# Wheeled indoor inspection robot

**Who needs it, and why**
- A service firm that inspects switchgear halls and plant rooms. Its staff now walk the rounds, reading gauges and checking for hot joints.
- It will put about 60 robots a year into service.

**Getting about**
- Patrols by itself, and stops for obstacles ahead and behind.
- Turns on the spot in a 900 mm aisle, and can draw up to a cabinet sideways without turning.
- Passes a 700 mm clear opening.
- 1.5 m/s on the flat, 15° ramps, 10 mm door sills.

**Inspecting**
- Carries one zoom camera and one thermal camera, up to 0.5 kg each, with their lenses at least 0.9 m above the floor when level.
- Looks all round without unwinding, from the floor 1 m away up to the ceiling.

**Limits**
- At most 145 kg, and 1.3 m high in any pose.
- 5 h of patrol on a charge, and full again in 8 h.
- Indoors, 5 to 35 °C, IP54.

**Existing dock**
- 36 V at 15 A, with a 24 V pilot signal.
- Three sprung contacts meet the robot's front at 347 mm (plus), 334 mm (pilot) and 321 mm (minus) above the floor, up to 45 mm either side of its centre line.
- The robot's contacts must be dead away from the dock.

**Safety and service**
- Emergency stop to ISO 13850; no single failed contact may keep the robot moving.
- Stays put on the ramp without power.
- An attendant can free it and push it away, even with a flat battery.
- Battery, wheels and cameras can be changed on site with hand tools and a jack.

**Cost**
- At most €30,000 a robot, built and tested.
- At most €10,000 for tooling in all.

## Design

**Eight drives in a narrow aisle**

The aisle decides the layout. Two driven wheels with castors are cheapest and turn on the spot, but can't draw up to a cabinet sideways. Roller wheels can, but their small rollers meet the 10 mm sills and have to hold on a 15° ramp. I take four wheels that are each driven and steered. That costs eight drives, but keeps a plain solid tyre of 254 mm.

The body is 660 mm long and 456 mm wide, on a 370 mm track and a 360 mm wheelbase. Its corner, taken square, lies √(330² + 228²) = 401 mm from the middle, and a lidar lead over the nose reaches about 406 mm, so it turns within some 812 mm. With the wheels crosswise it is 2 × (185 + 127) = 624 mm wide, which still passes the 700 mm opening.

At 145 kg each wheel carries 356 N. The ramp asks 145 × 9.81 × sin 15° × 0.127 = 46.8 N m, or 11.7 N m a wheel. A geared motor would be smaller, but a person pushing the robot would have to turn its gears. I choose a gearless hub motor, rated 12 N m with a 36 N m peak. Met squarely, a 10 mm sill asks 356 × 0.0494 = 17.6 N m a wheel. If only two diagonal wheels carry, it asks 35 N m, just inside the peak.

The rim and its two covers are turned from 6061 and run on a 6005 and a 6004 bearing. The axle is 42CrMo4, hollow for the motor cable. A 3 g bump puts 1,068 N on it, 50.5 mm from the shoulder where the knuckle is clamped. That is 54 N m, and 54 MPa of bending in the 22 mm seat with its 10 mm bore, plus 46 from the nut's 14 kN, of some 650 MPa yield. The leg is 10 mm steel plate, bent once. Its middle stands 46 mm off the wheel's centre, so the same bump gives 49 N m, or 66 MPa where two M8 holes leave 44.5 mm of its 60 mm tongue. Skidding sideways asks 285 × 0.21 + 356 × 0.046 = 76 N m, or 103 of S235's 235 MPa.

**Steering 40 mm from the flank**

The steering axis stands only 40 mm inside the side wall, so a large slewing ring has no room. Instead a hollow spindle runs in two 7006 angular-contact bearings in a milled housing. A side load of 0.8 of the load on a wheel, 285 N at the floor, acts 302 mm below the lower bearing. Over the 23 mm between the bearings' middles that makes 3.7 kN on the upper and 4.0 kN on the lower, against a static rating of about 7.5 kN.

Turning a standing tyre takes roughly 356 N × 0.8 × 25 mm = 7 N m. A 100 W servo with a 40:1 gearbox and a 21 to 42 tooth pair gives 0.32 × 80 × 0.87 = 22 N m. The range is ±100°, with limit switches at 110° and a hard pin stop at 115°. The wheel's cable climbs the leg and passes up through the spindle; the free length from there to a clip on the frame takes the twist.

I build no suspension: four sprung legs would add parts and cost on floors that are mostly flat. That makes the frame's accuracy matter. It is welded from laser-cut S235 plate, square tube and angle, and the four housing seats are skimmed to one plane afterwards. 

**Stopping, holding and pushing**

Each knuckle holds a spring-applied 24 N m brake, in a pocket 5 mm deeper than a 16 N m one would need. Two give 48 N m against the ramp's 46.8, so on paper one may fail while an uneven ramp lifts another wheel. Two of 16 N m would fall 15 N m short. All four could brake with 96 / 0.127 = 756 N. With the centre of mass at an estimated 327 mm, that would tip the robot with 247 N m, against about 220 N m from the weight of the 129 kg that I expect, on a 15° descent. But the lower two alone make only 48 / 0.127 × 0.327 = 124 N m, so the upper wheels skid before they lift.

The stop button works a two-channel relay, which drops the main contactor, both switches of the brake supply and the drivers' safe-torque-off inputs. To push the robot, the attendant holds a spring-return key. Thumb screws in the brakes would also work with a flat battery, but left in they could let the robot run down a ramp. Instead its kit has a 24 V pack with four leads for the brake plugs on the knuckles, which opens the brakes only while the pack's own key is held. A brake left unplugged stays shut. A forked bar that reaches 50 mm over the tyre turns the legs. Pack and bar are loose and aren't drawn.

The mast hides part of the view behind, so a contact strip on the tail works the same stop relay. It is 350 mm long and 25 mm deep, acts within 5 mm and gives 15 mm more. The controller holds reversing to 0.1 m/s. If the brakes take 0.1 s to bite, the robot goes 10 mm, and 0.1² / (2 × 2.6) = 2 mm more at the 2.6 m/s² that two brakes alone give 145 kg. It doesn't back down ramps, where it would gain speed before they bite. The strip's corners lie 396 mm from the robot's middle, inside the lidar lead's 406 mm.

**Energy and the dock**

A 36 V, 75 Ah lithium iron phosphate pack holds 2,700 Wh, or 540 W for 5 h. I expect about 300 W on patrol, of which the released brakes take 86 W. The pack weighs 25 kg and hangs between the wheels in a bent steel tray. At 15 A it takes 75 / 15 = 5 h to fill, plus the taper.

Three nickel-plated copper strips in an acetal block meet the dock. They are 110 mm long for its ±45 mm of wander. The dock's pilot voltage closes two charge relays in series; without it the plus strip is cut off, and no voltage stands between the strips. A single relay that welded shut would make them live while a charger is in the service socket. Each relay has a mirror contact, by which the control board reports a weld.

Two fans draw air through filters in the floor at the front, and it leaves at the rear. If the filters halve their 42 m³/h, 100 W of heat warms the air by about 14 K.

**A head that turns for ever**

A fixed mast of 3 mm aluminium sheet carries a pan-tilt head, with one camera pod on each side. A lifting column would reach higher, but 0.9 m doesn't need one. Level, the lenses stand at 1,017 mm.

Pan and tilt have a drive each, of one design: a NEMA 17 stepper, a steel worm and a 50-tooth bronze wheel. A belt would need a brake to hold the pods; a worm with a 3.8° lead angle locks itself. It gives 0.45 × 50 × 0.27 = 6 N m at its peak and is rated 3 N m. Two 0.5 kg cameras right at the pods' fronts ask 2 × 0.5 × 9.81 × 0.118 = 1.2 N m; with the pods' own overhang I estimate 1.7 N m. A slip ring in the fixed pan spindle makes the pan endless, and the camera leads run through the hollow tilt shaft.

The lidar stands on the front deck, with a pair of sonars at each end of the body.

**Covers for €10,000 of tooling**

The tooling limit rules out injection moulds for parts as wide as the nose. Nose and tail are vacuum-formed ABS, trimmed in jigs. Walls, skirts, shoulders and decks are laser-cut 5052, bent where needed, and the small corner caps are printed in nylon powder. The pods are sawn from an extruded profile. Steering housings, knuckles and the head's housing are milled, since 60 robots a year don't repay castings.

**Putting it together**

The frame is welded, skimmed and coated first, then takes panels and harness. The steering units follow, then mast, battery, covers, wheels and the finished head. A wheel comes off by two M8 screws and two plugs. The head lifts off after three M5 screws and its plug. A camera comes out on its sled once its pod is off the tilt shaft and opened. For the battery, the lidar's data cable is parted at its coupling, its supply lead is lifted aside, the nose comes off and the plug is drawn; six screws then free the tray onto a low jack.

**Check against the brief**

*Movement.*
- Turning in the aisle is met at about 812 mm, the opening at 624 mm, and sideways travel by the ±100° of steering.
- The 1.5 m/s is met: the wheels are set for 812°/s, or 1.8 m/s.
- The ramp is met only by drawing on the motors' peak: at the full 145 kg it asks 11.7 of the rated 12 N m, and rolling resistance is likely to take more than the rest. How long the windings bear it has to be worked out, and long ramps are to be tested.
- The sill is met on torque at 17.6 of 36 N m; the 35 N m on two wheels need a guaranteed peak, and grip is to be tested.
- Patrolling by itself needs software, which isn't shown. Stopping for obstacles is to be tested. The mast hides about 46° behind the lidar, where only the rear sonars look and the tail strip feels. The strip misses what is lower than 370 mm, what juts out only above 400 mm and so meets the upper tail, the mast or the head, and what meets only the outer 53 mm on either side. Unless the sonars cover these gaps, the tail needs its own lidar.

*Inspection.*
- Camera payload is met at about 1.7 of 3 N m, and lens height at 1,017 mm.
- The view is met: over the body's corners the floor shows from about 0.85 m.

*Limits.*
- Height is met at about 1,160 mm with the pods tilted up.
- Mass is met on paper. My budget is 118 kg, but the pieces add up to about 129 kg of the allowed 145, so it must be weighed.
- Run time, charging time and temperature are to be tested.
- IP54 is to be tested, and needs sealant in the cover laps.

*Dock and safety.*
- The contact heights are met at 347, 334 and 321 mm, if tyre squash and wear stay within the 2 mm of flat on either side of the pilot strip's middle, which is to be measured. The strips are dead away from the dock, even if one charge relay welds shut. Whether the dock's pilot can feed both coils is to be tested.
- Holding on the ramp is met with four brakes, 96 N m against 46.8, and with three, 72 N m. With two the margin is under 3%, which is to be tested; unless the maker guarantees 24 N m, a stronger brake is needed.
- The stop circuit is to be tested to ISO 13850. One failed contact can't keep the wheels driven: contactor and torque-off inputs each cut the motors.
- Pushing is to be tested. The key opens the brakes, or with a flat battery the 24 V pack, once its four leads are plugged in. But the wheels stay as last steered, and have to be turned with the bar through their 80:1 gearing. The tyre's 7 N m ask 12 N at 0.6 m from the steering axis; what the gearing adds is to be measured.

*Service.* Met, with one nuisance: to lower the battery, the wheels must stand 25° off straight.

*Cost.* Neither price nor tooling is costed; both need quotes before release. Sheet metal, formed covers, bought drives and one design of worm drive for both head axes serve them.

Three more weak spots stay open. Without suspension, an uneven floor can unload a wheel; a skid on two wheels doubles the loads, to 8.1 kN on a bearing, so larger bearings or sprung legs are needed. The head has no slip clutch, so a hard push on a pod goes into the worm teeth; one must be added. Both lidar cables hang outside the nose, where they can snag, and need a guard.

design.py (build123d, millimetres) builds the pieces and their assembly, and ends with product, the parts list, where each made piece names the folder of its shop programs. Its other words: bodies: what moves as one, the first standing still; joins: how the copies of a body hold; joints: a tree, each at 0 in the pose drawn; stops: copies that meet at the end of a range; couples: gears, screws, belts and cables; rolls: how it runs on the floor; cables: drawn only; order: each copy with the way it comes from, and how far; show: about six seconds of the product at work; along: threaded on before the wire is fixed; yearly: how many are made in a year; spec: the ratings, loads, sizes and flows of such a product; drives: what moves each axis; tools: tool points with their payload. Part 1 of 5:

FILE: design.py
"""Wheeled indoor inspection robot: four steered hub wheels, lidar, mast and a pan-tilt head with two cameras."""
import math
from collections import defaultdict, namedtuple
from functools import partial

from build123d import *


# ---------------------------------------------------------------- hole patterns and turned outlines
UP, DOWN, RIGHT, LEFT, BACK, FRONT = (0, 0, 1), (0, 0, -1), (1, 0, 0), (-1, 0, 0), (0, 1, 0), (0, -1, 0)
BOTH = (1, -1)
ABOVE, BELOW = (Align.CENTER, Align.CENTER, Align.MIN), (Align.CENTER, Align.CENTER, Align.MAX)
PITCH = {1.6: 0.35, 2: 0.4, 3: 0.5, 4: 0.7, 5: 0.8, 6: 1, 8: 1.25}  # ISO 261 coarse
CLEARANCE = {1.6: 1.8, 2: 2.4, 3: 3.4, 4: 4.5, 5: 5.5, 6: 6.6, 8: 9}  # ISO 273 medium
COUNTERBORE = {1.6: 3.5, 3: 6.5, 4: 8, 5: 10, 6: 11, 8: 15}  # for ISO 4762 heads
COUNTERSINK = 2.24  # ISO 10642 head over thread
Holes = namedtuple("Holes", "points along d depth screw thread pitch sunk cone blind reamed", defaults=(0, 0, 0, 0, 0, False, False))


def clear(m, points, along, depth, sunk=0, cone=False):
    """Clearance holes for screws of size m: plain, counterbored `sunk` deep, or countersunk."""
    return Holes(points, along, CLEARANCE[m], depth, m, sunk=sunk, cone=round(COUNTERSINK * m, 2) * cone)


def tapped(m, points, along, depth, blind=False, pitch=None):
    """Threads `depth` long; blind ones are drilled three pitches deeper."""
    pitch = pitch or PITCH[m]
    return Holes(points, along, round(m - pitch, 2), depth + math.ceil(3 * pitch) * blind, m, depth, pitch, blind=blind)


def circle(d, angles, x=0):
    angles = [360 * k / angles for k in range(angles)] if isinstance(angles, int) else angles
    return [(x + d / 2 * math.cos(math.radians(a)), d / 2 * math.sin(math.radians(a))) for a in angles]


def corners(u, v, at=(0, 0)):
    return [(at[0] + a * u, at[1] + b * v) for a in BOTH for b in BOTH]


def on_x(x, points):
    return [(x, u, v) for u, v in points]


def on_y(y, points):
    return [(u, y, v) for u, v in points]


def on_z(z, points):
    return [(u, v, z) for u, v in points]


def radial(d, angle, z):
    """Mouth and way of a hole that runs from that diameter toward the axis."""
    return on_z(z, circle(d, [angle])), (*[round(-v, 6) + 0 for v in circle(2, [angle])[0]], 0)


def both_sides(half):
    """A closed outline from its right half."""
    return [*half, *[(-u, v) for u, v in reversed(half)]]


def turned(start, outside, inside, lead_in=0.5):
    """The half section (r, z) of a turned piece. Steps are (d, to z), or (d, d, to z) for a cone; square outer corners get the lead-in."""
    sides = []
    for steps in (outside, inside):
        z, side = start, []
        for *d, to in steps:
            side += [(d[0] / 2, z), (d[-1] / 2, to)]
            z = to
        sides.append(side)
    ring = [Vector(p) for p in dict.fromkeys(sides[0] + sides[1][::-1])]
    section = []
    for before, p, after in zip(ring[-1:] + ring, ring, ring[1:] + ring[:1]):
        a, b = p - before, after - p
        c = min(lead_in, 0.3 * a.length, 0.3 * b.length)
        square = p.X > 0 and a.normalized().cross(b.normalized()).Z > 0.999
        section += [p - a.normalized() * c, p + b.normalized() * c] if square else [p]
    return [(round(p.X, 4), round(p.Y, 4)) for p in section]


# ---------------------------------------------------------------- sizes: fits and axes
TIGHT, SLIP, BOND = 0.01, 0.04, 0.08  # on the diameter: bearing seats, spigots, bonded seats
DIAGONAL = (45, 135, 225, 315)
TRACK, WHEELBASE = 370, 360
STEERED = round(math.degrees(math.atan(WHEELBASE / TRACK)), 1)  # toed for a turn on the spot: all axles point at the middle
STEER_RANGE, STEER_SWITCH, STEER_STOP = 100, 110, 115  # degrees from straight ahead; a switch sees the stop pin some 7 degrees early
DECK_Z, TILT_Z = 490, 1031
BEARINGS = {"6004": (20, 42, 12), "6005": (25, 47, 12), "6805": (25, 37, 7), "608": (8, 22, 7), "7006": (30, 55, 13)}  # ISO 15
LOCK_NUTS = {"KM4": (20, 1, 32, 6), "KM5": (25, 1.5, 38, 7)}  # DIN 981: thread, pitch, outside, height
CLINCH_HOLE, STANDOFF_HOLE, STANDOFF_H, BOARD_T = 5.4, 4.2, 8, 1.6
RIVET_NUT_HOLE, RIVET_NUT_HEAD, RIVET_NUT_THREAD = 6, (9, 1), (-3.5, -8)  # M4, flat head, as set
GASKET_T, GASKET_GAP = 1, 0.8  # flat rubber, free and fitted
SQUEEZE = (GASKET_T - GASKET_GAP) / 2
SPONGE_T, SPONGE_GAP = 1.5, 1  # closed-cell sponge under the wide covers, free and fitted
BONDED_SEAL = (9, 1)  # under M4 and M5 heads
EYE_BOLT_D = 8  # thread, major diameter
EYE_BOLT_PITCH = 1.25  # thread pitch
EYE_BOLT_L = 13  # thread length below the collar
EYE_BOLT_COLLAR = 20  # collar diameter
EYE_BOLT_E = 6  # collar height
EYE_BOLT_OUTER = 36  # ring, outer diameter
EYE_BOLT_INNER = 20  # ring, inner diameter
EYE_BOLT_H = 36  # from the seat to the ring's top

# ---------------------------------------------------------------- sizes: hub wheel (z along the axle, outward; y up)
TYRE_D, TYRE_W, RIM_D, RIM_HALF = 254, 72, 152, 27  # 10 x 3 tyre on a 6 inch bead
TYRE_WALL = [(82, RIM_HALF), (90, 33.5), (101, TYRE_W / 2), (114, 31.5), (123, 19)]
SIPES, SIPE_W, SIPE_FLOOR = 56, 2.5, [(105, 37), (113, 30.5), (126, 17)]  # across each shoulder of the tread
HUB_SCREWS = circle(132, 8)
HUB_FLANGE_D, HUB_FACE_D, HUB_FACE = 160, 144, 33
OUTER_BOSS_D, INNER_BOSS_D, HUB_BOSS, HUB_SPIGOT = 52, 56, 14, 25
HUB_TIGHT, END_PLAY = 0.02, 0.2  # N7 seats, as the outer rings turn and the covers run warm
MAGNETS_D, STATOR_D, STACK, AIR_GAP, SLOTS, POLES = 124, 110, 46, 0.5, 27, 30
RIM_STEP_D, YOKE_D, COIL_END, COIL_ROOM = 120, 60, 28, (110, 30)  # the windings stand in a ring groove of each cover
HALL_LEAD_D, HALL_FLOOR = 1.5, 30.5  # the Hall lead is laced onto the end winding, and the outer cover's groove is deeper to clear it
STATOR_BORE, STATOR_HUB, STATOR_FLAT = 26, 10, 11.5
SLEEVE_D, SLEEVE_FLATS, SLEEVE_FROM, SLEEVE_END = 36, 32, -39, -49  # carries the brake's steel hub
HUB_SEAL, HUB_SEAL_Z, MAGNET_Z = (25, 40, 7), -34, 27.5
KNUCKLE_FACE, KNUCKLE_FLOOR, KNUCKLE_BACK, KNUCKLE_R, KNUCKLE_TOP = -41, -62, -73, 72, 98
KNUCKLE_BORE, AXLE_SHOULDER, SUPPORT_RING = 22, SLEEVE_END - 1.5, (32, 2)
KNUCKLE_BOSS_D, KNUCKLE_BOSS = 44, AXLE_SHOULDER - SUPPORT_RING[1]
AXLE_D, AXLE_BORE, AXLE_FLATS, AXLE_END, AXLE_TIP, AXLE_SLOT = 20, 10, 16, -85.5, 26, (24, 9)
ENCODER_D, ENCODER_L = 12, 8
MOTOR_CABLE_D, BRAKE_CABLE_D, LEAD_BUSH, LEAD_BUSH_GRIP = 6, 3, (14, 2, 10), 0.2  # slit rubber bushes in axle and knuckle: flange, its height, shank; the wall is a fifth thicker than its gap
LEG_PLUG_Y, LEG_CLIP_Y = 58, 66
LEG_PLUGS = {"Motor": (0, 15, 28, (12, 1, 8)), "Brake": (-30, 8, 20, (6, 0.5, 5))}  # in-line plugs on the knuckle's back: place, diameter, length, thread
P_CLIPS = {7: (10, 1.2, 11.5, 4), 8: (10, 1.2, 12, 4), 15: (12, 1.4, 15.5, 5)}  # by diameter: width, thickness, reach, screw
BRAKE_D, BRAKE_BORE, BRAKE_DISC, BRAKE_DISC_Z, BRAKE_SCREWS, BRAKE_LEAD = 124, 56, (106, 3), -47, circle(115, (30, 150, 270)), (LEG_PLUGS["Brake"][0], 28)
BRAKE_ROOM_D, SPLINES, SPLINE_D, SPLINE, SPLINE_LEAD_IN = BRAKE_D + 0.2, 18, 46, (4, 4), 1.5
BRAKE_COVER_T, BRAKE_COVER_BORE, BRAKE_COVER_SCREWS, V_RING_SEAT = 1, 52, circle(134, DIAGONAL), 48
TORQUE_PLATE, TORQUE_SCREWS = (70, 36, 5), [(26, 0), (-26, 0)]
LEG_T, LEG_W, LEG_BEND_R, LEG_END, TONGUE_W, TONGUE_L, TONGUE_R, LEG_SCREWS = 10, 86, 15, 83, 60, 14, 7, [(17, 84), (-17, 84)]

RIM = turned(-RIM_HALF, [(RIM_D, RIM_HALF)], [(RIM_STEP_D, -STACK / 2), (MAGNETS_D, RIM_HALF)])
RIM_HOLES = [tapped(4, on_z(s * RIM_HALF, HUB_SCREWS), (0, 0, -s), 10, blind=True) for s in BOTH]
OUTER_COVER = turned(HUB_BOSS, [(OUTER_BOSS_D, HUB_SPIGOT), (MAGNETS_D - 2 * SLIP, RIM_HALF), (HUB_FLANGE_D, 30), (150, HUB_FACE_D, HUB_FACE), (118, 44, 35), (44, 34, 39)],
                     [(42 - HUB_TIGHT, AXLE_TIP), (36, MAGNET_Z), (0, 39)])
OUTER_COVER_HOLES = [clear(4, on_z(HUB_FACE, HUB_SCREWS), DOWN, HUB_FACE - RIM_HALF), Holes([(0, 0, MAGNET_Z)], UP, 6.1, 3, blind=True)]
INNER_COVER = turned(SLEEVE_END, [(SLEEVE_D, SLEEVE_FROM), (V_RING_SEAT, -HUB_FACE), (HUB_FACE_D, 150, -30), (HUB_FLANGE_D, -RIM_HALF), (RIM_STEP_D - 2 * SLIP, -HUB_SPIGOT), (INNER_BOSS_D, -HUB_BOSS)],
                     [(26, HUB_SEAL_Z), (HUB_SEAL[1], -AXLE_TIP), (47 - HUB_TIGHT, -HUB_BOSS)])
INNER_COVER_HOLES = [clear(4, on_z(-HUB_FACE, HUB_SCREWS), UP, HUB_FACE - RIM_HALF)]
AXLE_SEATS = [KNUCKLE_BORE - 2 * TIGHT, *[BEARINGS[size][0] + 0.002 for size in ("6005", "6004")]]  # g6; j5, as the inner rings stand still
AXLE_STEP, AXLE_RELIEF = KNUCKLE_BACK + 1, (18.4, -78.5, -76.5)  # the seat ends inside the knuckle; relief: diameter, from, to
AXLE = turned(AXLE_END, [(AXLE_D, AXLE_RELIEF[1]), AXLE_RELIEF[::2], (AXLE_D - SLIP, AXLE_STEP), (AXLE_SEATS[0], AXLE_SHOULDER), (AXLE_SEATS[1], -HUB_BOSS), (31, -STATOR_HUB),
                         (STATOR_BORE + 3 * TIGHT, HUB_BOSS - END_PLAY), (AXLE_SEATS[2], AXLE_TIP)],
              [(AXLE_BORE, AXLE_TIP - ENCODER_L), (ENCODER_D, AXLE_TIP)])
KNUCKLE_T = KNUCKLE_FLOOR - KNUCKLE_BACK
KNUCKLE_HOLES = [clear(8, on_z(KNUCKLE_BACK, LEG_SCREWS), UP, 22, sunk=12), clear(4, on_z(KNUCKLE_BACK, BRAKE_SCREWS), UP, KNUCKLE_T, sunk=5),
                 tapped(5, on_z(KNUCKLE_BACK, TORQUE_SCREWS), UP, KNUCKLE_T), Holes(on_z(KNUCKLE_BACK, [BRAKE_LEAD]), UP, AXLE_BORE, KNUCKLE_T),  # the brake's plug passes this hole
                 tapped(3, on_z(KNUCKLE_FACE, BRAKE_COVER_SCREWS), DOWN, 8, blind=True),
                 *[tapped(P_CLIPS[d][3], [(u - P_CLIPS[d][2], LEG_CLIP_Y, KNUCKLE_BACK)], UP, 11, blind=True) for u, d, *_ in LEG_PLUGS.values()]]
BRAKE_COVER_HOLES = [clear(3, on_z(BRAKE_COVER_T, BRAKE_COVER_SCREWS), DOWN, BRAKE_COVER_T)]
TORQUE_PLATE_HOLES = [clear(5, on_z(0, TORQUE_SCREWS), UP, TORQUE_PLATE[2])]
BRAKE_HOLES = [tapped(4, on_z(KNUCKLE_FLOOR, BRAKE_SCREWS), UP, 7)]

# ---------------------------------------------------------------- sizes: steering (z up from the leg's top face)
LEG_TOP = 270
AXLE_DROP = TYRE_D / 2 - LEG_TOP
CHASSIS_Z, PLATE_T = 311, 6
FLOOR_Z = CHASSIS_Z + PLATE_T
SKIM, SKIM_R, SEAT_MARGIN = 0.5, 11, 2  # the four housings' seats are milled to one plane after welding
SPIGOT_D, SPIGOT_H, FLANGE_D, FLANGE_H, SPINDLE_BORE, SPINDLE_TOP = 30, 4, 70, 16, 16, 92
LEG_CABLE_D, CABLE_SEAL, CABLE_SEAL_Z = 7, (18, 8), 30  # the seal sits low, so that the cable twists freely above it
SPINDLE_SCREWS, CABLE_GROOVE = circle(54, (60, 120, 240, 300)), (12, 13)
STEER_SEAL, CASE_BOTTOM, LOWER_BEARING, UPPER_BEARING = (35, 55, 8), 18, 26, 49
CASE_FOOT, CASE_TOP, CASE_W, CASE_END, CASE_R, CASE_SPIGOT_D, CASE_WAIST_D, LID_T = FLOOR_Z - SKIM - LEG_TOP, 87, 74, 93, 6, 63, 49, 8
LID_TOP = CASE_TOP + LID_T
STEER_MODULE, GEAR_TEETH, PINION_TEETH, BACKLASH = 1.5, 42, 21, 0.08
STEER_CENTRES = STEER_MODULE * (GEAR_TEETH + PINION_TEETH) / 2
GEAR_Z, GEAR_H, GEAR_STEP, GEAR_BORE, GEAR_KEYWAY, GEAR_ROOM_D = 62, 17, 2, 28, 16.8, 68
KEY, KEY_Z, KEY_FLOOR = (14, 6), 69, 10.5  # DIN 6885 A 6 x 6 x 14, one size down for the hollow spindle's wall
PINION_Z, PINION_FACE, PINION_H, PINION_HUB_D, PINION_KEYWAY, PINION_ROOM_D = 63, 17, 26, 26, 9.3, 42
SERVO_SIDE, SERVO_L, SERVO_PILOT, SERVO_SHAFT, SERVO_KEY, SERVO_PLUG_Z = 60, 125, 50, 14, 5, 90  # 60 mm gearbox flange
SERVO_CIRCLE, STOP_CIRCLE, STOP_PIN, STOP_GROOVE, LID_BORE = 70, 45, (6, 24), (7, 3.5), 26
CASE_SCREWS, LID_SCREWS, LID_DOWELS = corners(44, 28, (16, 0)), corners(58, 30, (28, 0)), [(40, 31), (40, -31)]
LIMIT_SWITCHES = circle(STOP_CIRCLE, (180 - STEER_SWITCH, 180 + STEER_SWITCH))

LEG_HOLES = [clear(8, on_z(-LEG_T, SPINDLE_SCREWS), UP, LEG_T, cone=True), tapped(8, [(KNUCKLE_FACE - LEG_T, u, AXLE_DROP + v) for u, v in LEG_SCREWS], RIGHT, LEG_T)]
SPINDLE_SEATS = [STEER_SEAL[0], BEARINGS["7006"][0] + TIGHT, BEARINGS["7006"][0] - TIGHT]  # seal face; k5 in the lower bearing; g5 in the upper, whose ring the nut slides to set the preload
SPINDLE_RELIEF, SPINDLE_SEAT_ENDS = (22.6, 77, 80), (LOWER_BEARING, LOWER_BEARING + BEARINGS["7006"][2] + 1, GEAR_Z - 1)
SPINDLE = turned(-SPIGOT_H, [(SPIGOT_D - SLIP, 0), (FLANGE_D, FLANGE_H), *zip(SPINDLE_SEATS, SPINDLE_SEAT_ENDS), (GEAR_BORE - SLIP, SPINDLE_RELIEF[1]), SPINDLE_RELIEF[::2], (25, SPINDLE_TOP)],
                 [(CABLE_SEAL[0], CABLE_SEAL_Z + CABLE_SEAL[1]), (SPINDLE_BORE, SPINDLE_TOP)])
SPINDLE_HOLES = [tapped(8, on_z(0, SPINDLE_SCREWS), UP, FLANGE_H)]
CASE_HOLES = [tapped(6, on_z(CASE_FOOT, CASE_SCREWS), UP, 12, blind=True), tapped(5, on_z(CASE_TOP, LID_SCREWS), DOWN, 10, blind=True),
              Holes(on_z(CASE_TOP, LID_DOWELS), DOWN, 4, 9, blind=True, reamed=True)]
LID_HOLES = [clear(5, on_z(LID_T, LID_SCREWS), DOWN, LID_T), clear(5, on_z(0, circle(SERVO_CIRCLE, DIAGONAL, STEER_CENTRES)), UP, LID_T, cone=True),
             tapped(8, on_z(LID_T, LIMIT_SWITCHES), DOWN, LID_T, pitch=1), Holes(on_z(0, LID_DOWELS), UP, 4.05, LID_T, reamed=True)]
SERVO_HOLES = [tapped(5, on_z(0, circle(SERVO_CIRCLE, DIAGONAL)), UP, 10)]
GEAR = turned(0, [(36, GEAR_STEP), (STEER_MODULE * (GEAR_TEETH + 2), GEAR_H)], [(GEAR_BORE, GEAR_H)])
GEAR_HOLES = [Holes(on_z(GEAR_H, circle(STOP_CIRCLE, (90, 270))), DOWN, STOP_PIN[0] - 2 * TIGHT, GEAR_H - GEAR_STEP, reamed=True)]  # one for each diagonal pair of corners
PINION = turned(0, [(STEER_MODULE * (PINION_TEETH + 2), PINION_FACE), (PINION_HUB_D, PINION_H)], [(SERVO_SHAFT, PINION_H)])
PINION_HOLES = [tapped(4, [(-PINION_HUB_D / 2, 0, 21.5)], RIGHT, 7)]

# ---------------------------------------------------------------- sizes: covers
HALF_W, HALF_L, SKIN, SILL_Z, CORNER_R, EDGE_R, DRAFT = 225, 330, 3, 300, 32, 8, 2
NOSE_DEPTH, NOSE_H, TAIL_DEPTH, TAIL_H = 68, 200.5, 80, DECK_Z - SILL_Z  # end covers: origin on the face, at the sill
TAIL_FACE = 3.25  # the flat face of the formed tail
TAIL_STRIP, TAIL_STRIP_Z = (350, 30, 25), 85  # stops the robot when it backs into something
NOSE_RECESS = [(9, 130, -2), (17, 127, 6), (72, 108, 6), (136, 88, 6), (220, 107, 23)]  # height, half width, depth
NOSE_NOTCH, NOTCH_R = [(101, DECK_Z - SKIN - SILL_Z), (118.5, 212)], 5
WINDOW, WINDOW_T, WINDOW_BEVEL = [(86, 2), (98, 55)], 3, 2  # half width, and distance up the slope
SONARS, SONAR_D, COVER_SCREWS = [(175, 43), (-175, 43)], 16, [(s * 185, z) for s in BOTH for z in (70, 105)]
CHEEK, CHEEK_T, CHEEK_R = [(119, 62), (193, 62), (193, 113), (103, 113)], 1, 3  # a thin plate under each pair of the nose's screws
BEZEL, BEZEL_FIELD, BEZEL_PROUD = [(127, 10), (106, 71)], [(119, 15), (102, 66)], 1
BLOCK, BLOCK_Z, BLOCK_R, BLOCK_SCREWS = (178, 56, 12), 31, 3, corners(76, 11, (0, 7))
STRIP_L, STRIP_T, STRIP_SUNK = 110, 8, 4
STRIP_SCREW_X, STRIP_LEAD_X = 49, 40  # each lead is soldered into a cup in its strip and potted in the block
STRIP_W, PILOT_W, STRIP_R, STRIP_ROWS = 11, 6, 2.5, (16, -10, 3)  # plus, minus, pilot
STRIP_SCREWS = [(s * STRIP_SCREW_X, v) for v in STRIP_ROWS for s in BOTH]
WALL_T, WALL_TOP = 2, 489
SIDE_POSTS_Y, SKIRT_SCREW_Z, FLANK_SCREW_Z = (-230, 0, 230), 330, 478
SKIRT = [(32, 200), (75, 250), (112, 273), (246, 273), (266, 303), (216, 372)]
SHOULDER_Z, SHOULDER_FOOT, VALLEY_HALF, VALLEY_SLOPE, SHOULDER_BEND_R, SHOULDER_FROM, SHOULDER_TO = 518, 76, 101, 55, 4, -275, 195
SHOULDER_CREST = VALLEY_HALF + (SHOULDER_Z - DECK_Z + SKIN) / math.tan(math.radians(VALLEY_SLOPE))
FLANK, FLANK_R = [(SHOULDER_FROM, 498), (-240, 424), (232, 463), (248, 489.5), (SHOULDER_TO, 489.5)], 3
LAMP_Z, LENS_H, LENS_W, LENS_FROM, LAMP_CORNER_R, CAP_TONGUE = SILL_Z + NOSE_H + 0.5, 10, 4, 128, 38, 12
LED_BAR, LED_AT = (56, 8, 8), (166, -316)
REAR_CAP = [(SHOULDER_TO + 8, SHOULDER_Z), (HALF_L - TAIL_DEPTH, 498)]
DECK_HALF, DECK_FROM = 98, -313
DECK_TOP, DECK_SEAM, CAP_LEDGE = DECK_Z + SPONGE_GAP, 0.5, 8  # the decks part beside the mast, so that each lifts off by itself
RIM_TAPE, RIM_GAP = 3, 2  # square foam tape on the end covers' rims, free and fitted
WALL_FROM, WALL_TO = NOSE_DEPTH - HALF_L + RIM_GAP, HALF_L - TAIL_DEPTH + TAIL_FACE - SKIN - RIM_GAP
DECK_SCREWS, DECK_SPACER = [(s * x, y) for s in BOTH for x, y in ((85, -260), (85, -125), (90, -15), (90, 15), (85, 125), (85, 180))], (5.3, 10)
CONTROLS = {"Stop button": (22, (0, 185)), "Power button": (16, (-55, 215)), "Reset button": (16, (55, 215)), "Release key switch": (22, (50, 165)),
            "Service socket": (22, (-50, 165))}  # bush and place, behind the mast
CONTROL_DEPTH, STOP_DEPTH = 28, 42  # under their collars
ANTENNA_AT, ANTENNA_L, ANTENNA_D, ANTENNA_THREAD = (168, 130), 247, 14, 12
LIDAR_Y, LIDAR_D, LIDAR_BANDS, LIDAR_SCREWS = -238, 92, (15, 26, 11), circle(50, (90, 210, 330))
COUPLING, COUPLING_FROM = (14, 24), 40  # the metal coupling in the lidar's cable
PEDESTAL_BASE, PEDESTAL_BASE_H, PEDESTAL_D, PEDESTAL_H, PEDESTAL_BORE, PEDESTAL_ROOF, PEDESTAL_SCREWS = 104, 14, 88, 61, 76, 8, corners(40, 40)
DECK_GLAND, BELLY_GLANDS, GLAND_HOLE = (56, -140), [(-110, -250), (-138, -20)], 12.2
WIDE_HOLE = 5.5  # for M4, where formed plastic grows or three bends add up

COVER_HOLES = [clear(4, on_y(0, COVER_SCREWS), BACK, TAIL_FACE)._replace(d=WIDE_HOLE), Holes(on_y(0, SONARS), BACK, SONAR_D + 0.5, TAIL_FACE)]
TAIL_HOLES = [*COVER_HOLES, Holes([(0, 0, TAIL_STRIP_Z)], BACK, 3, TAIL_FACE)]  # the last passes the contact strip's lead
NOSE_FLOOR = NOSE_RECESS[1][2]
NOSE_HOLES = [*COVER_HOLES, clear(3, [(u, NOSE_FLOOR + SKIN, BLOCK_Z + v) for u, v in BLOCK_SCREWS], FRONT, SKIN),
              Holes([(STRIP_LEAD_X, NOSE_FLOOR + SKIN, BLOCK_Z + v) for v in STRIP_ROWS], FRONT, 6.5, SKIN)]
BLOCK_HOLES = [clear(3, on_z(0, STRIP_SCREWS), UP, BLOCK[2] - STRIP_SUNK, sunk=3.5), tapped(3, on_z(0, BLOCK_SCREWS), UP, 7, blind=True),
               Holes([(STRIP_LEAD_X, v, 0) for v in STRIP_ROWS], UP, 4.5, BLOCK[2] - STRIP_SUNK)]
STRIP_HOLES = [tapped(3, [(s * STRIP_SCREW_X, 0, 0) for s in BOTH], UP, 4.4, blind=True)._replace(depth=5.8), Holes([(STRIP_LEAD_X, 0, 0)], UP, 2.5, 5, blind=True)]
WALL_HOLES = [clear(4, [(y, z - SILL_Z, WALL_T) for y in SIDE_POSTS_Y for z in (SKIRT_SCREW_Z, FLANK_SCREW_Z)], DOWN, WALL_T)]
SKIRT_HOLES = [clear(4, [(y, SKIRT_SCREW_Z - SILL_Z, SKIN) for y in SIDE_POSTS_Y], DOWN, SKIN, cone=True)]
SHOULDER_HOLES = [clear(4, [(HALF_W + SKIN, y, FLANK_SCREW_Z) for y in SIDE_POSTS_Y], LEFT, SKIN, cone=True),
                  clear(4, [(x, y, DECK_Z - SKIN) for x, y in DECK_SCREWS if x > 0], DOWN, SKIN)._replace(d=WIDE_HOLE), Holes([(*ANTENNA_AT, SHOULDER_Z)], DOWN, ANTENNA_THREAD + 0.5, SKIN)]
FRONT_DECK_HOLES = [clear(4, [(x, y, SKIN) for x, y in DECK_SCREWS if y < 0], DOWN, SKIN), Holes([(x, LIDAR_Y + y, 0) for x, y in PEDESTAL_SCREWS], UP, CLINCH_HOLE, SKIN),
                    Holes([(*DECK_GLAND, 0)], UP, GLAND_HOLE, SKIN)]
REAR_DECK_HOLES = [clear(4, [(x, y, SKIN) for x, y in DECK_SCREWS if y > 0], DOWN, SKIN), *[Holes([(*at, 0)], UP, m + 0.3, SKIN) for m, at in CONTROLS.values()]]
PEDESTAL_HOLES = [clear(4, on_z(PEDESTAL_BASE_H, PEDESTAL_SCREWS), DOWN, PEDESTAL_BASE_H), clear(4, on_z(PEDESTAL_H - PEDESTAL_ROOF, LIDAR_SCREWS), UP, PEDESTAL_ROOF)]
LIDAR_HOLES = [tapped(4, on_z(0, LIDAR_SCREWS), UP, 10)]

# ---------------------------------------------------------------- sizes: frame and electrics
TOP_Z = DECK_Z - 2 * SKIN - PLATE_T
POST, POST_WALL, POST_X, POSTS_Y, PANEL_SCREW_Z = 20, 2, 108, (88, 225), (330, 466)
ANGLE, ANGLE_T, ANGLE_L = 20, 4, 170
CORNER_POST, CORNER_POST_SCREWS = (15, 20), [(0, 5.5), (0, -5.5)]  # the posts beside the steering housings are screwed on once the seats are milled
CORNER_POSTS = corners(HALF_W - WALL_T - CORNER_POST[0] / 2, SIDE_POSTS_Y[-1])
CORNER_POST_FEET = clear(5, [(x + u, y + v, 0) for x, y in CORNER_POSTS for u, v in CORNER_POST_SCREWS], UP, PLATE_T)
CHASSIS = [(142, -320), (142, SKIN - HALF_L), (219, SKIN - HALF_L), (221, WALL_FROM), (HALF_W - WALL_T, WALL_FROM),
           (HALF_W - WALL_T, WALL_TO), (221, WALL_TO), (219, HALF_L - SKIN)]
SILL_SEAL, SILL_GAP = (436, 14, 12), CHASSIS_Z - SILL_Z - SKIN  # foam strip, and the room between chassis plate and end cover
BRACKET = [(143, 0), (161, 0), (161, 42), (191, 42), (191, 98), (143, 98)]
BATTERY, BATTERY_HOLE, BATTERY_SCREWS, BATTERY_LEAD_IN = (166, 446, 205), (170, 450), corners(60, 160), 5
BATTERY_SOCKET, BATTERY_PLUG, BATTERY_HANDLE, BATTERY_HANDLE_Y = (60, 40, 22), (0, -217, 447), (120, 20, 7), 110  # the plug is drawn through the power panel's notch
PLUG_BODY, PLUG_NOSE, PLUG_FLANGE_T, PLUG_KEY, PLUG_SCREWS = (44, 18, 48), (38, 14, 12), 3, 4, [(26, 0), (-26, 0)]
POLES_AT = {"plus": (-15, 0), "minus": (15, 0), "charge": (0, -4), "switch": (-4, 4), "data": (4, 4)}  # where the leads leave the plug's cable clamp
TRAY_Z, TRAY_T, TRAY_W, TRAY_L, TRAY_LIP, TRAY_BEND_R = 229, 2, 174, 456, 20, 2  # it is let down on a low scissor jack, with the wheels steered 25 degrees
TRAY_RELIEF, TRAY_SIDE_HALF = TRAY_T + TRAY_BEND_R + 1, TRAY_L / 2 - TRAY_T - 0.5
TRAY_SEAL, TRAY_GAP = (TRAY_L - 2 * TRAY_T, 10, 6), 4  # foam strip, and the room between chassis plate and tray side
TRAY_SCREWS = [(x, s * 242.5) for s in BOTH for x in (-69, 0, 69)]  # they end flush with the chassis plate
VENTS, VENT_D, FAN, FAN_SCREWS, FILTER = corners(121, 156), 46, (50, 15), corners(20, 20), (52, 7)  # air goes in under the front, along the drivers, and out under the rear
CLIPS, CLIP, CLIP_REACH = corners(112, 185), P_CLIPS[LEG_CABLE_D][:2], P_CLIPS[LEG_CABLE_D][2]  # under the top plate; each holds the fixed end of a leg cable's loop
TOP_PLATE, TOP_WINDOWS, MAST_BORE = (118, -300, 245), [(0, -205, 130, 160), (0, 180, 140, 104)], 60
MAST_SCREWS = [(s * 46, y) for s in BOTH for y in (-66, 0, 66)]
EYES, EYE_LUG_W = [(-30, -113), (30, 113)], 24  # lifting and towing eyes in the mast's foot, on a line through the robot's middle
PANEL_T, PANEL_HALF, PANEL_FROM, PANEL_TO, HEAT_HALF = 3, 124, 320, 475, 97
PANEL_NOTCH_W, PANEL_NOTCH_R, PANEL_NOTCH_Z = 118, 8, {"Power panel": 432, "Computer panel": 445}
TRIM_WALL, TRIM_LEG = 1.5, 5  # a rubber U lines each notch
PANEL_Y, PANEL_MID, HEAT_X = POSTS_Y[1] + POST / 2 + RIVET_NUT_HEAD[1], 398, POST_X + POST / 2 + RIVET_NUT_HEAD[1]
EAR, EAR_T = 12, 3
UNITS = {  # bought boxes: width, height, depth, whether the ears stand above and below, places on their panel
    "Motor driver": (76, 124, 32, True, [(42, 0), (-42, 0)]),
    "Contactor": (40, 50, 50, True, [(-93, 14)]), "Stop relay": (24, 80, 66, True, [(92, 4)]),
    "Main fuse": (50, 22, 26, False, [(-28, -63)]), "Charge relay": (30, 26, 30, False, [(38, -63)]), "Charge fuse": (22, 20, 24, True, [(-84, -48)]),
    "Computer": (124, 70, 56, True, [(-57, -6)]), "Router": (78, 20, 56, False, [(-48, -66)]),
    "Converter 24 V": (40, 110, 74, True, [(178, 0)]), "Converter 12 V": (40, 110, 74, True, [(-178, 0)]), "Inertial unit": (36, 30, 20, False, [(172, 260)]),
    "Nose socket": (36, 30, 22, False, [(172, -260)]), "Precharger": (50, 36, 26, False, [(-172, -260)]), "Fuse block": (56, 36, 28, False, [(-172, 260)]),
    "Brake resistor": (60, 150, 30, True, [(-190, 0)])}
JACKS = {"Computer": [(-36, 29.5), (48, 29.5)], "Router": [(-22, 0), (-5, 0), (12, 0)]}  # RJ45, with right-angle plugs that stand 18 off in the 32 behind the tail cover
JACK, LATCH, ANGLED_PLUG, PLUG_BOOT = (11.7, 6.6, 10), (3, 0.8, 1, 0.5), (15, 16, 18), (14, 12)  # latch: width, thickness, gap, barb; boot: length, height
BOARDS = {"Power board": (130, 80, (0, -7)), "Control board": (100, 90, (66, -4)), "Head board": (100, 88, (0, 0))}  # width, height, place on its panel
BOARD_INSET, BOARD_HOLE, BOARD_R, INLET_POLES = 4.5, 3.2, 2, 12
PLUGS = {  # where the leads meet each board
    "Power board": {"inlet": (0, -28), "front right": (-48, 28), "rear right": (-24, 28), "rear left": (24, 28), "front left": (48, 28)},
    "Control board": {"supply": (-32, 37), "head": (-16, 37), "relays": (6, 37), "release": (28, 37), "brakes": (36, 3), "left bus": (36, -8), "right bus": (36, -17), "battery": (30, -26),
                      "lamps": (-32, -37), "sonars": (-11, -37), "computer": (14, -37), "pilot": (30, -37)},
    "Head board": {"pan": (-40, -14), "ring": (8, -36), "tilt": (29, -37), "encoders": (-36, 22), "zoom": (-30, 39), "zoom video": (-31, 31), "thermal": (-12, 39),
                   "thermal video": (-13, 31), "wiper": (22, 38)}}


def unit_screws(name, at=(0, 0)):
    w, h, _, upright, _ = UNITS[name]
    return [(at[0], at[1] + s * (h + EAR) / 2) if upright else (at[0] + s * (w + EAR) / 2, at[1]) for s in BOTH]


def unit_fixings(names):
    return [p for name in names for at in UNITS[name][4] for p in unit_screws(name, at)]


def board_screws(name, placed=True):
    w, h, at = BOARDS[name]
    return corners(w / 2 - BOARD_INSET, h / 2 - BOARD_INSET, at if placed else (0, 0))


def panel_holes(half, units, board=None):
    own = clear(4, [(s * half, z - PANEL_MID, PANEL_T) for s in BOTH for z in PANEL_SCREW_Z], DOWN, PANEL_T)
    return [own, Holes(on_z(0, unit_fixings(units)), UP, CLINCH_HOLE, PANEL_T), *([Holes(on_z(0, board_screws(board)), UP, STANDOFF_HOLE, PANEL_T)] if board else [])]


POWER_UNITS, COMPUTER_UNITS = ("Contactor", "Stop relay", "Main fuse", "Charge relay", "Charge fuse"), ("Computer", "Router")
FLOOR_UNITS, BELLY_UNITS = ("Converter 24 V", "Converter 12 V", "Inertial unit", "Nose socket", "Precharger", "Fuse block"), ("Brake resistor",)
DOCK_RELAY = Pos(122, -275, FLOOR_Z) * Rot(0, 0, 90)  # the second charge relay, on the floor beside the nose socket
DOCK_RELAY_FEET = [tuple((DOCK_RELAY * Pos(*p)).position)[:2] for p in unit_screws("Charge relay")]
FANS = [at for at in VENTS if at[1] < 0]
FAN_HOLES = clear(4, [(x + u, y + v, FLOOR_Z + FAN[1]) for x, y in FANS for u, v in FAN_SCREWS if u == v], DOWN, FAN[1])
FILTER_HOLES = clear(4, [(x + u, y + v, CHASSIS_Z - FILTER[1]) for x, y in VENTS for u, v in FAN_SCREWS if u != v], UP, FILTER[1])
HEAT_PLATE_HOLES = panel_holes(POSTS_Y[0], ["Motor driver"])
POWER_PANEL_HOLES = panel_holes(POST_X, POWER_UNITS, "Power board")
COMPUTER_PANEL_HOLES = panel_holes(POST_X, COMPUTER_UNITS, "Control board")
CORNERS = {"front left": (1, -1), "front right": (-1, -1), "rear left": (1, 1), "rear right": (-1, 1)}  # the robot's own left is +x
CHASSIS_HOLES = [tapped(6, on_z(PLATE_T, TRAY_SCREWS), DOWN, PLATE_T), Holes(on_z(PLATE_T, BELLY_GLANDS), DOWN, GLAND_HOLE, PLATE_T), CORNER_POST_FEET,
                 tapped(4, on_z(PLATE_T, unit_fixings(FLOOR_UNITS + BELLY_UNITS) + DOCK_RELAY_FEET + [p[:2] for p in FAN_HOLES.points + FILTER_HOLES.points]), DOWN, PLATE_T),
                 clear(6, [(sx * TRACK / 2 + v, sy * (WHEELBASE / 2 - u), PLATE_T) for sx, sy in CORNERS.values() for u, v in CASE_SCREWS], DOWN, PLATE_T)]
POST_HOLES = [Holes([(POST / 2, 0, z - FLOOR_Z) for z in PANEL_SCREW_Z], LEFT, RIVET_NUT_HOLE, POST_WALL)]
SIDE_POST_HOLES = [tapped(4, [(0, ANGLE / 2, z - FLOOR_Z) for z in (SKIRT_SCREW_Z, FLANK_SCREW_Z)], RIGHT, ANGLE_T)]
CORNER_POST_HOLES = [tapped(4, [(CORNER_POST[0] / 2, 0, z - FLOOR_Z) for z in (SKIRT_SCREW_Z, FLANK_SCREW_Z)], LEFT, CORNER_POST[0]),
                     tapped(5, on_z(0, CORNER_POST_SCREWS), UP, 12, blind=True)]
BRACKET_HOLES = [tapped(4, [(x, SILL_Z + z - FLOOR_Z, PLATE_T) for x, z in COVER_SCREWS if x > 0], DOWN, PLATE_T)]
TOP_PLATE_HOLES = [clear(8, on_z(0, MAST_SCREWS), UP, PLATE_T), tapped(4, on_z(PLATE_T, DECK_SCREWS + CLIPS), DOWN, PLATE_T), clear(8, on_z(0, EYES), UP, PLATE_T)]
TRAY_HOLES = [clear(6, on_z(CHASSIS_Z - TRAY_Z - TRAY_T, TRAY_SCREWS), UP, TRAY_T), clear(6, on_z(0, BATTERY_SCREWS), UP, TRAY_T)]
SOCKET_FACE = Plane.XZ.offset(-BATTERY_PLUG[1]).location * Pos(0, BATTERY_PLUG[2] - TRAY_Z - TRAY_T)  # on the battery
BATTERY_HOLES = [tapped(6, on_z(0, BATTERY_SCREWS), UP, 12), tapped(3, [tuple((SOCKET_FACE * Pos(*p)).position) for p in PLUG_SCREWS], BACK, 8)]
BATTERY_PLUG_HOLES = [clear(3, on_z(PLUG_FLANGE_T, PLUG_SCREWS), DOWN, PLUG_FLANGE_T)]

# ---------------------------------------------------------------- sizes: mast and pan base
MAST_FOOT, MAST_TOP, MAST_R = (148, 192, 12), (108, 116, 8), 6
MAST_TOP_R = 16  # the pods pass these corners when they look down
MAST_LEDGE = 8  # runs all round the foot under the decks' gasket, level with the shoulders' feet
LEDGE_NOTCH = [size / 2 + MAST_LEDGE + DECK_SEAM for size in MAST_FOOT[:2]]
MAST_Z, MAST_TOP_Z, MAST_LOW, MAST_HIGH, MAST_T = TOP_Z + PLATE_T + MAST_FOOT[2], 895, (140, 184), (98, 104), 3
BASE_SCREWS = corners(41, 41)  # four M6 on a 116 circle
BASE_Z, BASE_H, BASE_D, BASE_FLOOR, FLUTES, FLUTE_D = MAST_TOP_Z + MAST_TOP[2], 40, 104, 6, circle(106, range(15, 360, 30)), 11
PAN_SEAL, PAN_SEAL_Z, BASE_ROOM_D, BASE_BORE = (50, 72, 8), 24, 62, 28
PAN_FOOT_D, PAN_FOOT_TOP, PAN_DOWEL, PAN_DOWEL_AT = 48, 19, (4, 10), (0, -19)  # the spindle's foot stands in a socket of the base
PAN_SCREWS, PAN_SCREW_Z, PAN_SCREW_SUNK = (30, 90, 150), 13.5, 11  # three M5 from behind draw it against the socket's wall
HEAD_Z, HEAD, HEAD_R, HEAD_SIDE, HEAD_FLOOR, HEAD_ROOM_R = 945, (120, 124, 116), 4, 4, 6, 8.5
HEAD_COVER_T, HEAD_COVER_RIM, HEAD_SCREWS = 4, 1, corners(55.5, 53.5)  # the rim meets the housing and sets the gasket's squeeze
PAN_HUB_SPIGOT, PAN_HUB_SCREWS, PAN_BEARINGS = 44, circle(60, DIAGONAL), (-21, -1)
SLIP_RING_D, SLIP_RING_SEAT, HEAD_SHAFT_D, HEAD_SHAFT_BORE, HEAD_FLAT = 22, 14, 25, 12, 11.5
SPACER_D, SPACER_BORE = 28.5, HEAD_SHAFT_D + 0.1

MAST_FOOT_HOLES = [tapped(8, on_z(MAST_FOOT[2], MAST_SCREWS + EYES), DOWN, MAST_FOOT[2])]
MAST_TOP_HOLES = [tapped(6, on_z(MAST_TOP[2], BASE_SCREWS), DOWN, MAST_TOP[2])]
PAN_BASE_HOLES = [clear(6, on_z(MAST_TOP[2], BASE_SCREWS), DOWN, MAST_TOP[2]), Holes([(*PAN_DOWEL_AT, 0)], UP, PAN_DOWEL[0], BASE_FLOOR, reamed=True),
                  *[clear(5, *radial(BASE_D, a, PAN_SCREW_Z), (BASE_D - PAN_FOOT_D) / 2 + 1, sunk=PAN_SCREW_SUNK) for a in PAN_SCREWS]]
PAN_RELIEF, PAN_SEAT = (18.4, 87, 89), HEAD_SHAFT_D - TIGHT  # g5: the thin inner rings slide on and are clamped by the nut, so the bearings keep their clearance
PAN_SPINDLE = turned(BASE_FLOOR, [(PAN_FOOT_D - SLIP, PAN_FOOT_TOP), (28, 21), (PAN_SEAT, 48), (HEAD_SHAFT_D - SLIP, PAN_RELIEF[1]), PAN_RELIEF[::2], (20, 96)],
                     [(SLIP_RING_D, SLIP_RING_SEAT), (HEAD_SHAFT_BORE, 96)])  # z from the pan base's underside
PAN_SPINDLE_HOLES = [Holes([(*PAN_DOWEL_AT, BASE_FLOOR)], UP, 4.1, PAN_FOOT_TOP - BASE_FLOOR), tapped(3, *radial(PAN_FOOT_D, 0, (BASE_FLOOR + SLIP_RING_SEAT) / 2), 13.5),
                     *[tapped(5, *radial(PAN_FOOT_D, a, PAN_SCREW_Z), 8.3, blind=True)._replace(depth=10) for a in PAN_SCREWS]]
PAN_SPACER = turned(PAN_BEARINGS[0] + BEARINGS["6805"][2], [(SPACER_D, PAN_BEARINGS[1])], [(SPACER_BORE, PAN_BEARINGS[1])], 0.2)  # faced to the hub's land within 0.02
PAN_HUB = turned(-22, [(PAN_SEAL[0], -5), (68, 0), (PAN_HUB_SPIGOT - SLIP, 5.5)], [(37 - TIGHT, PAN_BEARINGS[0] + 7), (33, PAN_BEARINGS[1]), (37 - TIGHT, 5.5)])
PAN_HUB_HOLES = [clear(3, on_z(-5, PAN_HUB_SCREWS), UP, 5)]

# ---------------------------------------------------------------- sizes: worm drive of pan and tilt (z along the worm, x toward the wheel)
WORM_MODULE, WHEEL_TEETH, WORM_D, WORM_HALF = 0.8, 50, 12, 8
WORM_LEAD, WORM_CENTRES = math.pi * WORM_MODULE, (WORM_D + WORM_MODULE * WHEEL_TEETH) / 2
WORM_GROOVE_TIP, WORM_PLAY = 0.53, 0.03  # 0.09 degrees at the wheel
THROAT_D, WHEEL_D = WORM_D - 2 * WORM_MODULE, 42.2  # hobbed to the worm's own size, the teeth bear along lines: 240 MPa at the rated torque and 340 at the peak, of the bronze's 425
WHEEL_HUB_TOP = 19
WHEEL_FACE, DRIVE_FOOT, WHEEL_HUB_D, WHEEL_SCREW_Z, WHEEL_FLAT_W, RING_D, RING_H = 8, 26, 33, 12, 8, 36, 10
THROAT_R = WORM_MODULE * (WHEEL_TEETH + 2) / 2
STEPPER_SIDE, STEPPER_L, STEPPER_PILOT, STEPPER_SHAFT, STEPPER_SCREWS = 42, 40, 22, 5, corners(15.5, 15.5)  # NEMA 17
MOTOR_FACE, MOTOR_PLATE_T, DRIVE_BASE_T, WHEEL_NOTCH, WHEEL_NOTCH_R = -22, 4, 6, (13.5, 16), 3.5
PILLAR_HALF, PILLAR_FROM, PILLAR_TO, PILLAR_BORE, FOOT_RELIEF, FOOT_BEVEL = 13, 19, 29, 19.5, (6, 1), 4
WORM_BEARING_Z = PILLAR_TO - BEARINGS["608"][2]
DRIVE_SCREWS, MESH_SLOT, MESH_SEAT = [(-12, 12), (-12, -12)], (5.5, 4.5), (10.5, 9.5, 2.5)  # the bracket slides in the housing's slots to set the play
READER_X, READER_Y, READER_T, READER_SCREWS = -7, -8, 8, [(4.5, -18), (-4.5, -18)]
KEEPER_T, KEEPER_L, KEEPER_SCREWS = 2, 31, corners(9, 11.5)  # shuts the worm's bearing in against its thrust

WORM_HUB, WORM_RUN_OUT, WORM_RELIEF = (11, -18, -WORM_HALF - 2.5), (9.6, -WORM_HALF - 2.5, -WORM_HALF), (6.2, 28, 30.5)
WORM_NECK_D, WORM_SEAT = 9.8, BEARINGS["608"][0] + TIGHT / 2
WORM = turned(WORM_HUB[1], [WORM_HUB[::2], WORM_RUN_OUT[::2], (WORM_D + 2 * WORM_MODULE, WORM_HALF), (WORM_NECK_D, WORM_BEARING_Z), (WORM_SEAT, WORM_RELIEF[1]), WORM_RELIEF[::2], (8, 40)],
              [(0, 40)], 0.3)
WORM_HOLES = [tapped(3, [(-WORM_HUB[0] / 2, 0, -14)], RIGHT, 4), Holes([(0, 0, WORM_HUB[1])], UP, STEPPER_SHAFT, 21, blind=True, reamed=True),
              Holes([(-WORM_NECK_D / 2, 0, 14)], RIGHT, 3, WORM_NECK_D)]  # the last takes a tommy bar while the nut is tightened
WORM_WHEEL = turned(-WHEEL_FACE / 2, [(WHEEL_D - 2, WHEEL_D, 1 - WHEEL_FACE / 2), (WHEEL_D, WHEEL_FACE / 2 - 1), (WHEEL_D, WHEEL_D - 2, WHEEL_FACE / 2), (WHEEL_HUB_D, WHEEL_HUB_TOP)],
                    [(HEAD_SHAFT_D, WHEEL_HUB_TOP)], 0.3)
WHEEL_SPACER = turned(WHEEL_HUB_TOP, [(SPACER_D, DRIVE_FOOT)], [(SPACER_BORE, DRIVE_FOOT)], 0.2)  # between the wheel's hub and the bearing's inner ring
WORM_WHEEL_HOLES = [tapped(5, [(-WHEEL_HUB_D / 2, 0, WHEEL_SCREW_Z)], RIGHT, 5)]

WORM_BRACKET_HOLES = [clear(3, on_z(MOTOR_FACE + MOTOR_PLATE_T, STEPPER_SCREWS), DOWN, MOTOR_PLATE_T), tapped(3, on_z(PILLAR_TO, KEEPER_SCREWS), DOWN, PILLAR_TO - PILLAR_FROM),
                      tapped(4, on_y(DRIVE_FOOT, DRIVE_SCREWS), FRONT, DRIVE_BASE_T), clear(2, on_z(PILLAR_TO, READER_SCREWS), DOWN, PILLAR_TO - PILLAR_FROM)]
KEEPER_HOLES = [clear(3, on_z(KEEPER_T, KEEPER_SCREWS), DOWN, KEEPER_T)]
STEPPER_HOLES = [tapped(3, on_z(0, STEPPER_SCREWS), DOWN, 4.5)]
READER_HOLES = [tapped(2, on_z(PILLAR_FROM, READER_SCREWS), DOWN, READER_T)]

# ---------------------------------------------------------------- sizes: tilt shaft and pods
TILT_HALF, TILT_WINDOW, TILT_WINDOW_Z = 80, (34, 9), -20
HEAD_INSIDE = HEAD[0] / 2 - HEAD_SIDE
TILT_WHEEL_X, PAN_WHEEL_Z = HEAD_INSIDE - DRIVE_FOOT, HEAD_Z + HEAD_FLOOR + DRIVE_FOOT
PAN_FLAT_Z, TILT_FLAT_L = PAN_WHEEL_Z - WHEEL_SCREW_Z - BASE_Z, 11
CAP_D, CAP_H, CAP_SPIGOT, CAP_SCREWS, TILT_SEAL = 58, 8, 43, circle(50, DIAGONAL), (25, 32, 4)
WAVE_WASHER, WAVE_FREE, WAVE_FITTED = (30, 36.5, 0.4), 3, 1.5  # behind the right tilt bearing, whose outer ring slides in its cap
POD_X, POD, POD_R, POD_WALL, POD_FRONT, POD_BACK, POD_PLATE_T, POD_EDGE = 110, (70, 114), 4, 3, 109, 93, 8, 1
POD_SCREWS, PORT_D, VENT_Z = corners(29, 51), 8, 28  # pod pieces: z along the line of sight, y up
POD_HUB_D, POD_HUB_T, POD_SPIGOT, POD_HUB_SCREWS = 55, 6.5, 32, circle(43, DIAGONAL)
POD_SET_SCREWS = (0, 90)  # a quarter turn apart, so that they press the shaft into the hub's bore
LENS_Y, PANE_D, PANE_T, APERTURE, LAMP_Y, LAMP_SLOT, SPOT_D = -14, 40, 2, 34, 32, (33, 15), 18
SLED_HALF, SLED_T, SLED_TOP, SLED_EDGE, CAMERA_SIDE, CAMERA_SCREWS = 90, 3, 30, 22, 50, (50, 80)
SHELF_Y = LENS_Y - CAMERA_SIDE / 2
WIPER_AT, WIPER_L, WIPER_PARK, WIPER_SWEEP, WIPER_LIFT = (-15, -47.5), 55, 25, 80, 2.5
WIPER_ARM, WIPER_SHAFT_L, WIPER_TAIL, ARM_SCREWS = (4, 0.3), 15, 12.5, [(4, 0), (9, 0)]  # the arm is a leaf spring, screwed over the hub's bore: it stops on the shaft's end
WIPER_HUB = (8, WIPER_SHAFT_L - POD_PLATE_T - WIPER_LIFT)
ARM_BEND_X, ARM_BEND_R, ARM_SLOPE, ARM_SET = 13.5, 1.5, 2, 7  # bent 7 degrees further than it sits: 2.8 mm at 0.26 N/mm press with 0.7 N, at 330 MPa
ARM_EYE_D, ARM_CURL, BLADE_PIN = 2.55, 285, (2.5, 6)  # the blade rocks on a pin in the arm's eye
WIPER_SHAFT, WIPER_BUSH, WIPER_SCREWS = 3, (4, 0.7), [(4.5, 0), (-4.5, 0)]  # N20 gear motor
WIPER_CORD, WIPER_GLAND = 1, (4.6, 2)  # the shaft's O-ring and its room over the motor's bush
BLADE_L, BLADE_SPINE, BLADE_SADDLE, SADDLE_FLOOR = 36, (3, 2), 6, 0.6
BLADE_BACK, BLADE_LIP, BLADE_LEAN, WIPER_PRESS = (1.6, 0.8), 0.6, 35, 0.2  # the lip lies over on the glass, with 20 N a metre
BLADE_X = WIPER_L - 1 - BLADE_L / 2
ARM_KNEE = Vector(ARM_BEND_X, -ARM_BEND_R)  # the middles of the arm's bend and eye, from the shaft's end
ARM_EYE = ARM_KNEE + Vector(BLADE_X - ARM_BEND_X, ARM_BEND_R - ARM_EYE_D / 2).rotate(Axis.Z, -ARM_SLOPE)
WIPER_PIN, WIPER_PIN_R = (2, 10), 10  # a stop at each end of the stroke; the hub finds its park against the lower one at every start
WIPER_STOPS = [tuple(Vector(WIPER_AT) + Vector(WIPER_PIN_R, s * (WIPER_ARM[0] + WIPER_PIN[0] + SLIP) / 2).rotate(Axis.Z, a))[:2] for s, a in ((-1, WIPER_PARK), (1, WIPER_PARK + WIPER_SWEEP))]

TILT_SHAFT = turned(-TILT_HALF, [(HEAD_SHAFT_D - SLIP, -68.5), (HEAD_SHAFT_D, WAVE_FITTED - HEAD_INSIDE), (28, TILT_WHEEL_X - WHEEL_FACE / 2 - RING_H), (HEAD_SHAFT_D, 68.5),
                                 (HEAD_SHAFT_D - SLIP, TILT_HALF)], [(HEAD_SHAFT_BORE, TILT_HALF)])
TILT_CAP = turned(-HEAD_SIDE, [(CAP_SPIGOT - SLIP, 0), (CAP_D, CAP_H)], [(37 + 2 * TIGHT, 7 - HEAD_SIDE), (TILT_SEAL[1], CAP_H)])
TILT_CAP_HOLES = [clear(3, on_z(CAP_H, CAP_SCREWS), DOWN, CAP_H, cone=True)]
POD_HUB = turned(-POD_HUB_T, [(POD_HUB_D, 0), (POD_SPIGOT - SLIP, POD_WALL + SLED_T)], [(HEAD_SHAFT_D, POD_WALL + SLED_T)])
POD_HUB_HOLES = [clear(4, on_z(-POD_HUB_T, POD_HUB_SCREWS), UP, POD_HUB_T, cone=True), *[tapped(4, *radial(POD_HUB_D, a, -POD_HUB_T / 2), 16) for a in POD_SET_SCREWS]]
TILT_UP = TILT_Z - HEAD_Z
PAN_SLOTS = clear(4, [(u - WORM_CENTRES, v, MESH_SEAT[2]) for u, v in DRIVE_SCREWS], UP, HEAD_FLOOR - MESH_SEAT[2])
TILT_SLOTS = clear(4, [(HEAD[0] / 2, v, TILT_UP - WORM_CENTRES + u) for u, v in DRIVE_SCREWS], LEFT, HEAD_SIDE)
HEAD_HOLES = [tapped(3, on_z(0, PAN_HUB_SCREWS), UP, HEAD_FLOOR),
              *[tapped(3, [(s * HEAD[0] / 2, u, TILT_UP + v) for u, v in CAP_SCREWS], (-s, 0, 0), HEAD_SIDE + 1) for s in BOTH],
              *[tapped(3, [(u, s * HEAD[1] / 2, HEAD[2] / 2 + v) for u, v in HEAD_SCREWS], (0, -s, 0), 7, blind=True) for s in BOTH]]
HEAD_COVER_HOLES = [clear(3, on_z(0, HEAD_SCREWS), UP, HEAD_COVER_T)]
HEAD_BACK_HOLES = [*HEAD_COVER_HOLES, Holes(on_z(0, board_screws("Head board")), UP, STANDOFF_HOLE, HEAD_COVER_T)]
POD_HOLES = [clear(4, on_x(-POD[0] / 2, POD_HUB_SCREWS), RIGHT, POD_WALL), tapped(8, [(POD[0] / 2, 0, VENT_Z)], LEFT, POD_WALL, pitch=1),
             tapped(3, on_z(POD_FRONT, POD_SCREWS), DOWN, 9, blind=True), tapped(3, on_z(-POD_BACK, POD_SCREWS), UP, 9, blind=True)]
POD_PLATE_HOLES = [clear(3, on_z(POD_PLATE_T, POD_SCREWS), DOWN, POD_PLATE_T, cone=True)]
CAMERA_FRONT_HOLES = [*POD_PLATE_HOLES, clear(1.6, [(WIPER_AT[0] + u, WIPER_AT[1] + v, POD_PLATE_T) for u, v in WIPER_SCREWS], DOWN, POD_PLATE_T, sunk=4),
                      Holes([(*WIPER_AT, POD_PLATE_T)], DOWN, 3.2, POD_PLATE_T), Holes([(*WIPER_AT, 0)], UP, *WIPER_GLAND, blind=True),
                      Holes(on_z(POD_PLATE_T, WIPER_STOPS), DOWN, WIPER_PIN[0], WIPER_PIN[1] / 2, blind=True, reamed=True)]
WIPER_HOLES = [tapped(2, [(-WIPER_HUB[0] / 2, 0, WIPER_HUB[1] / 2)], RIGHT, 3), Holes([(0, 0, WIPER_HUB[1])], DOWN, WIPER_SHAFT, WIPER_HUB[1], reamed=True),
               tapped(1.6, on_z(WIPER_HUB[1], ARM_SCREWS), DOWN, WIPER_HUB[1])]
ARM_HOLES = [clear(1.6, on_z(WIPER_ARM[1], ARM_SCREWS), DOWN, WIPER_ARM[1])]
SLED_X = POD_WALL - POD[0] / 2
SLED_HOLES = [clear(3, [(0, SHELF_Y - SLED_T, s * z) for s in BOTH for z in CAMERA_SCREWS], BACK, SLED_T),
              Holes(on_x(SLED_X + SLED_T, POD_HUB_SCREWS), LEFT, CLINCH_HOLE, SLED_T), Holes([(SLED_X, 0, 0)], RIGHT, POD_SPIGOT + 0.3, SLED_T)]
CAMERA_HOLES = [tapped(3, [(0, SHELF_Y, z) for z in CAMERA_SCREWS], BACK, 6)]


# ---------------------------------------------------------------- features that many pieces share
def facing(point, way):
    """A place whose z points that way."""
    return Plane(origin=point, z_dir=way).location
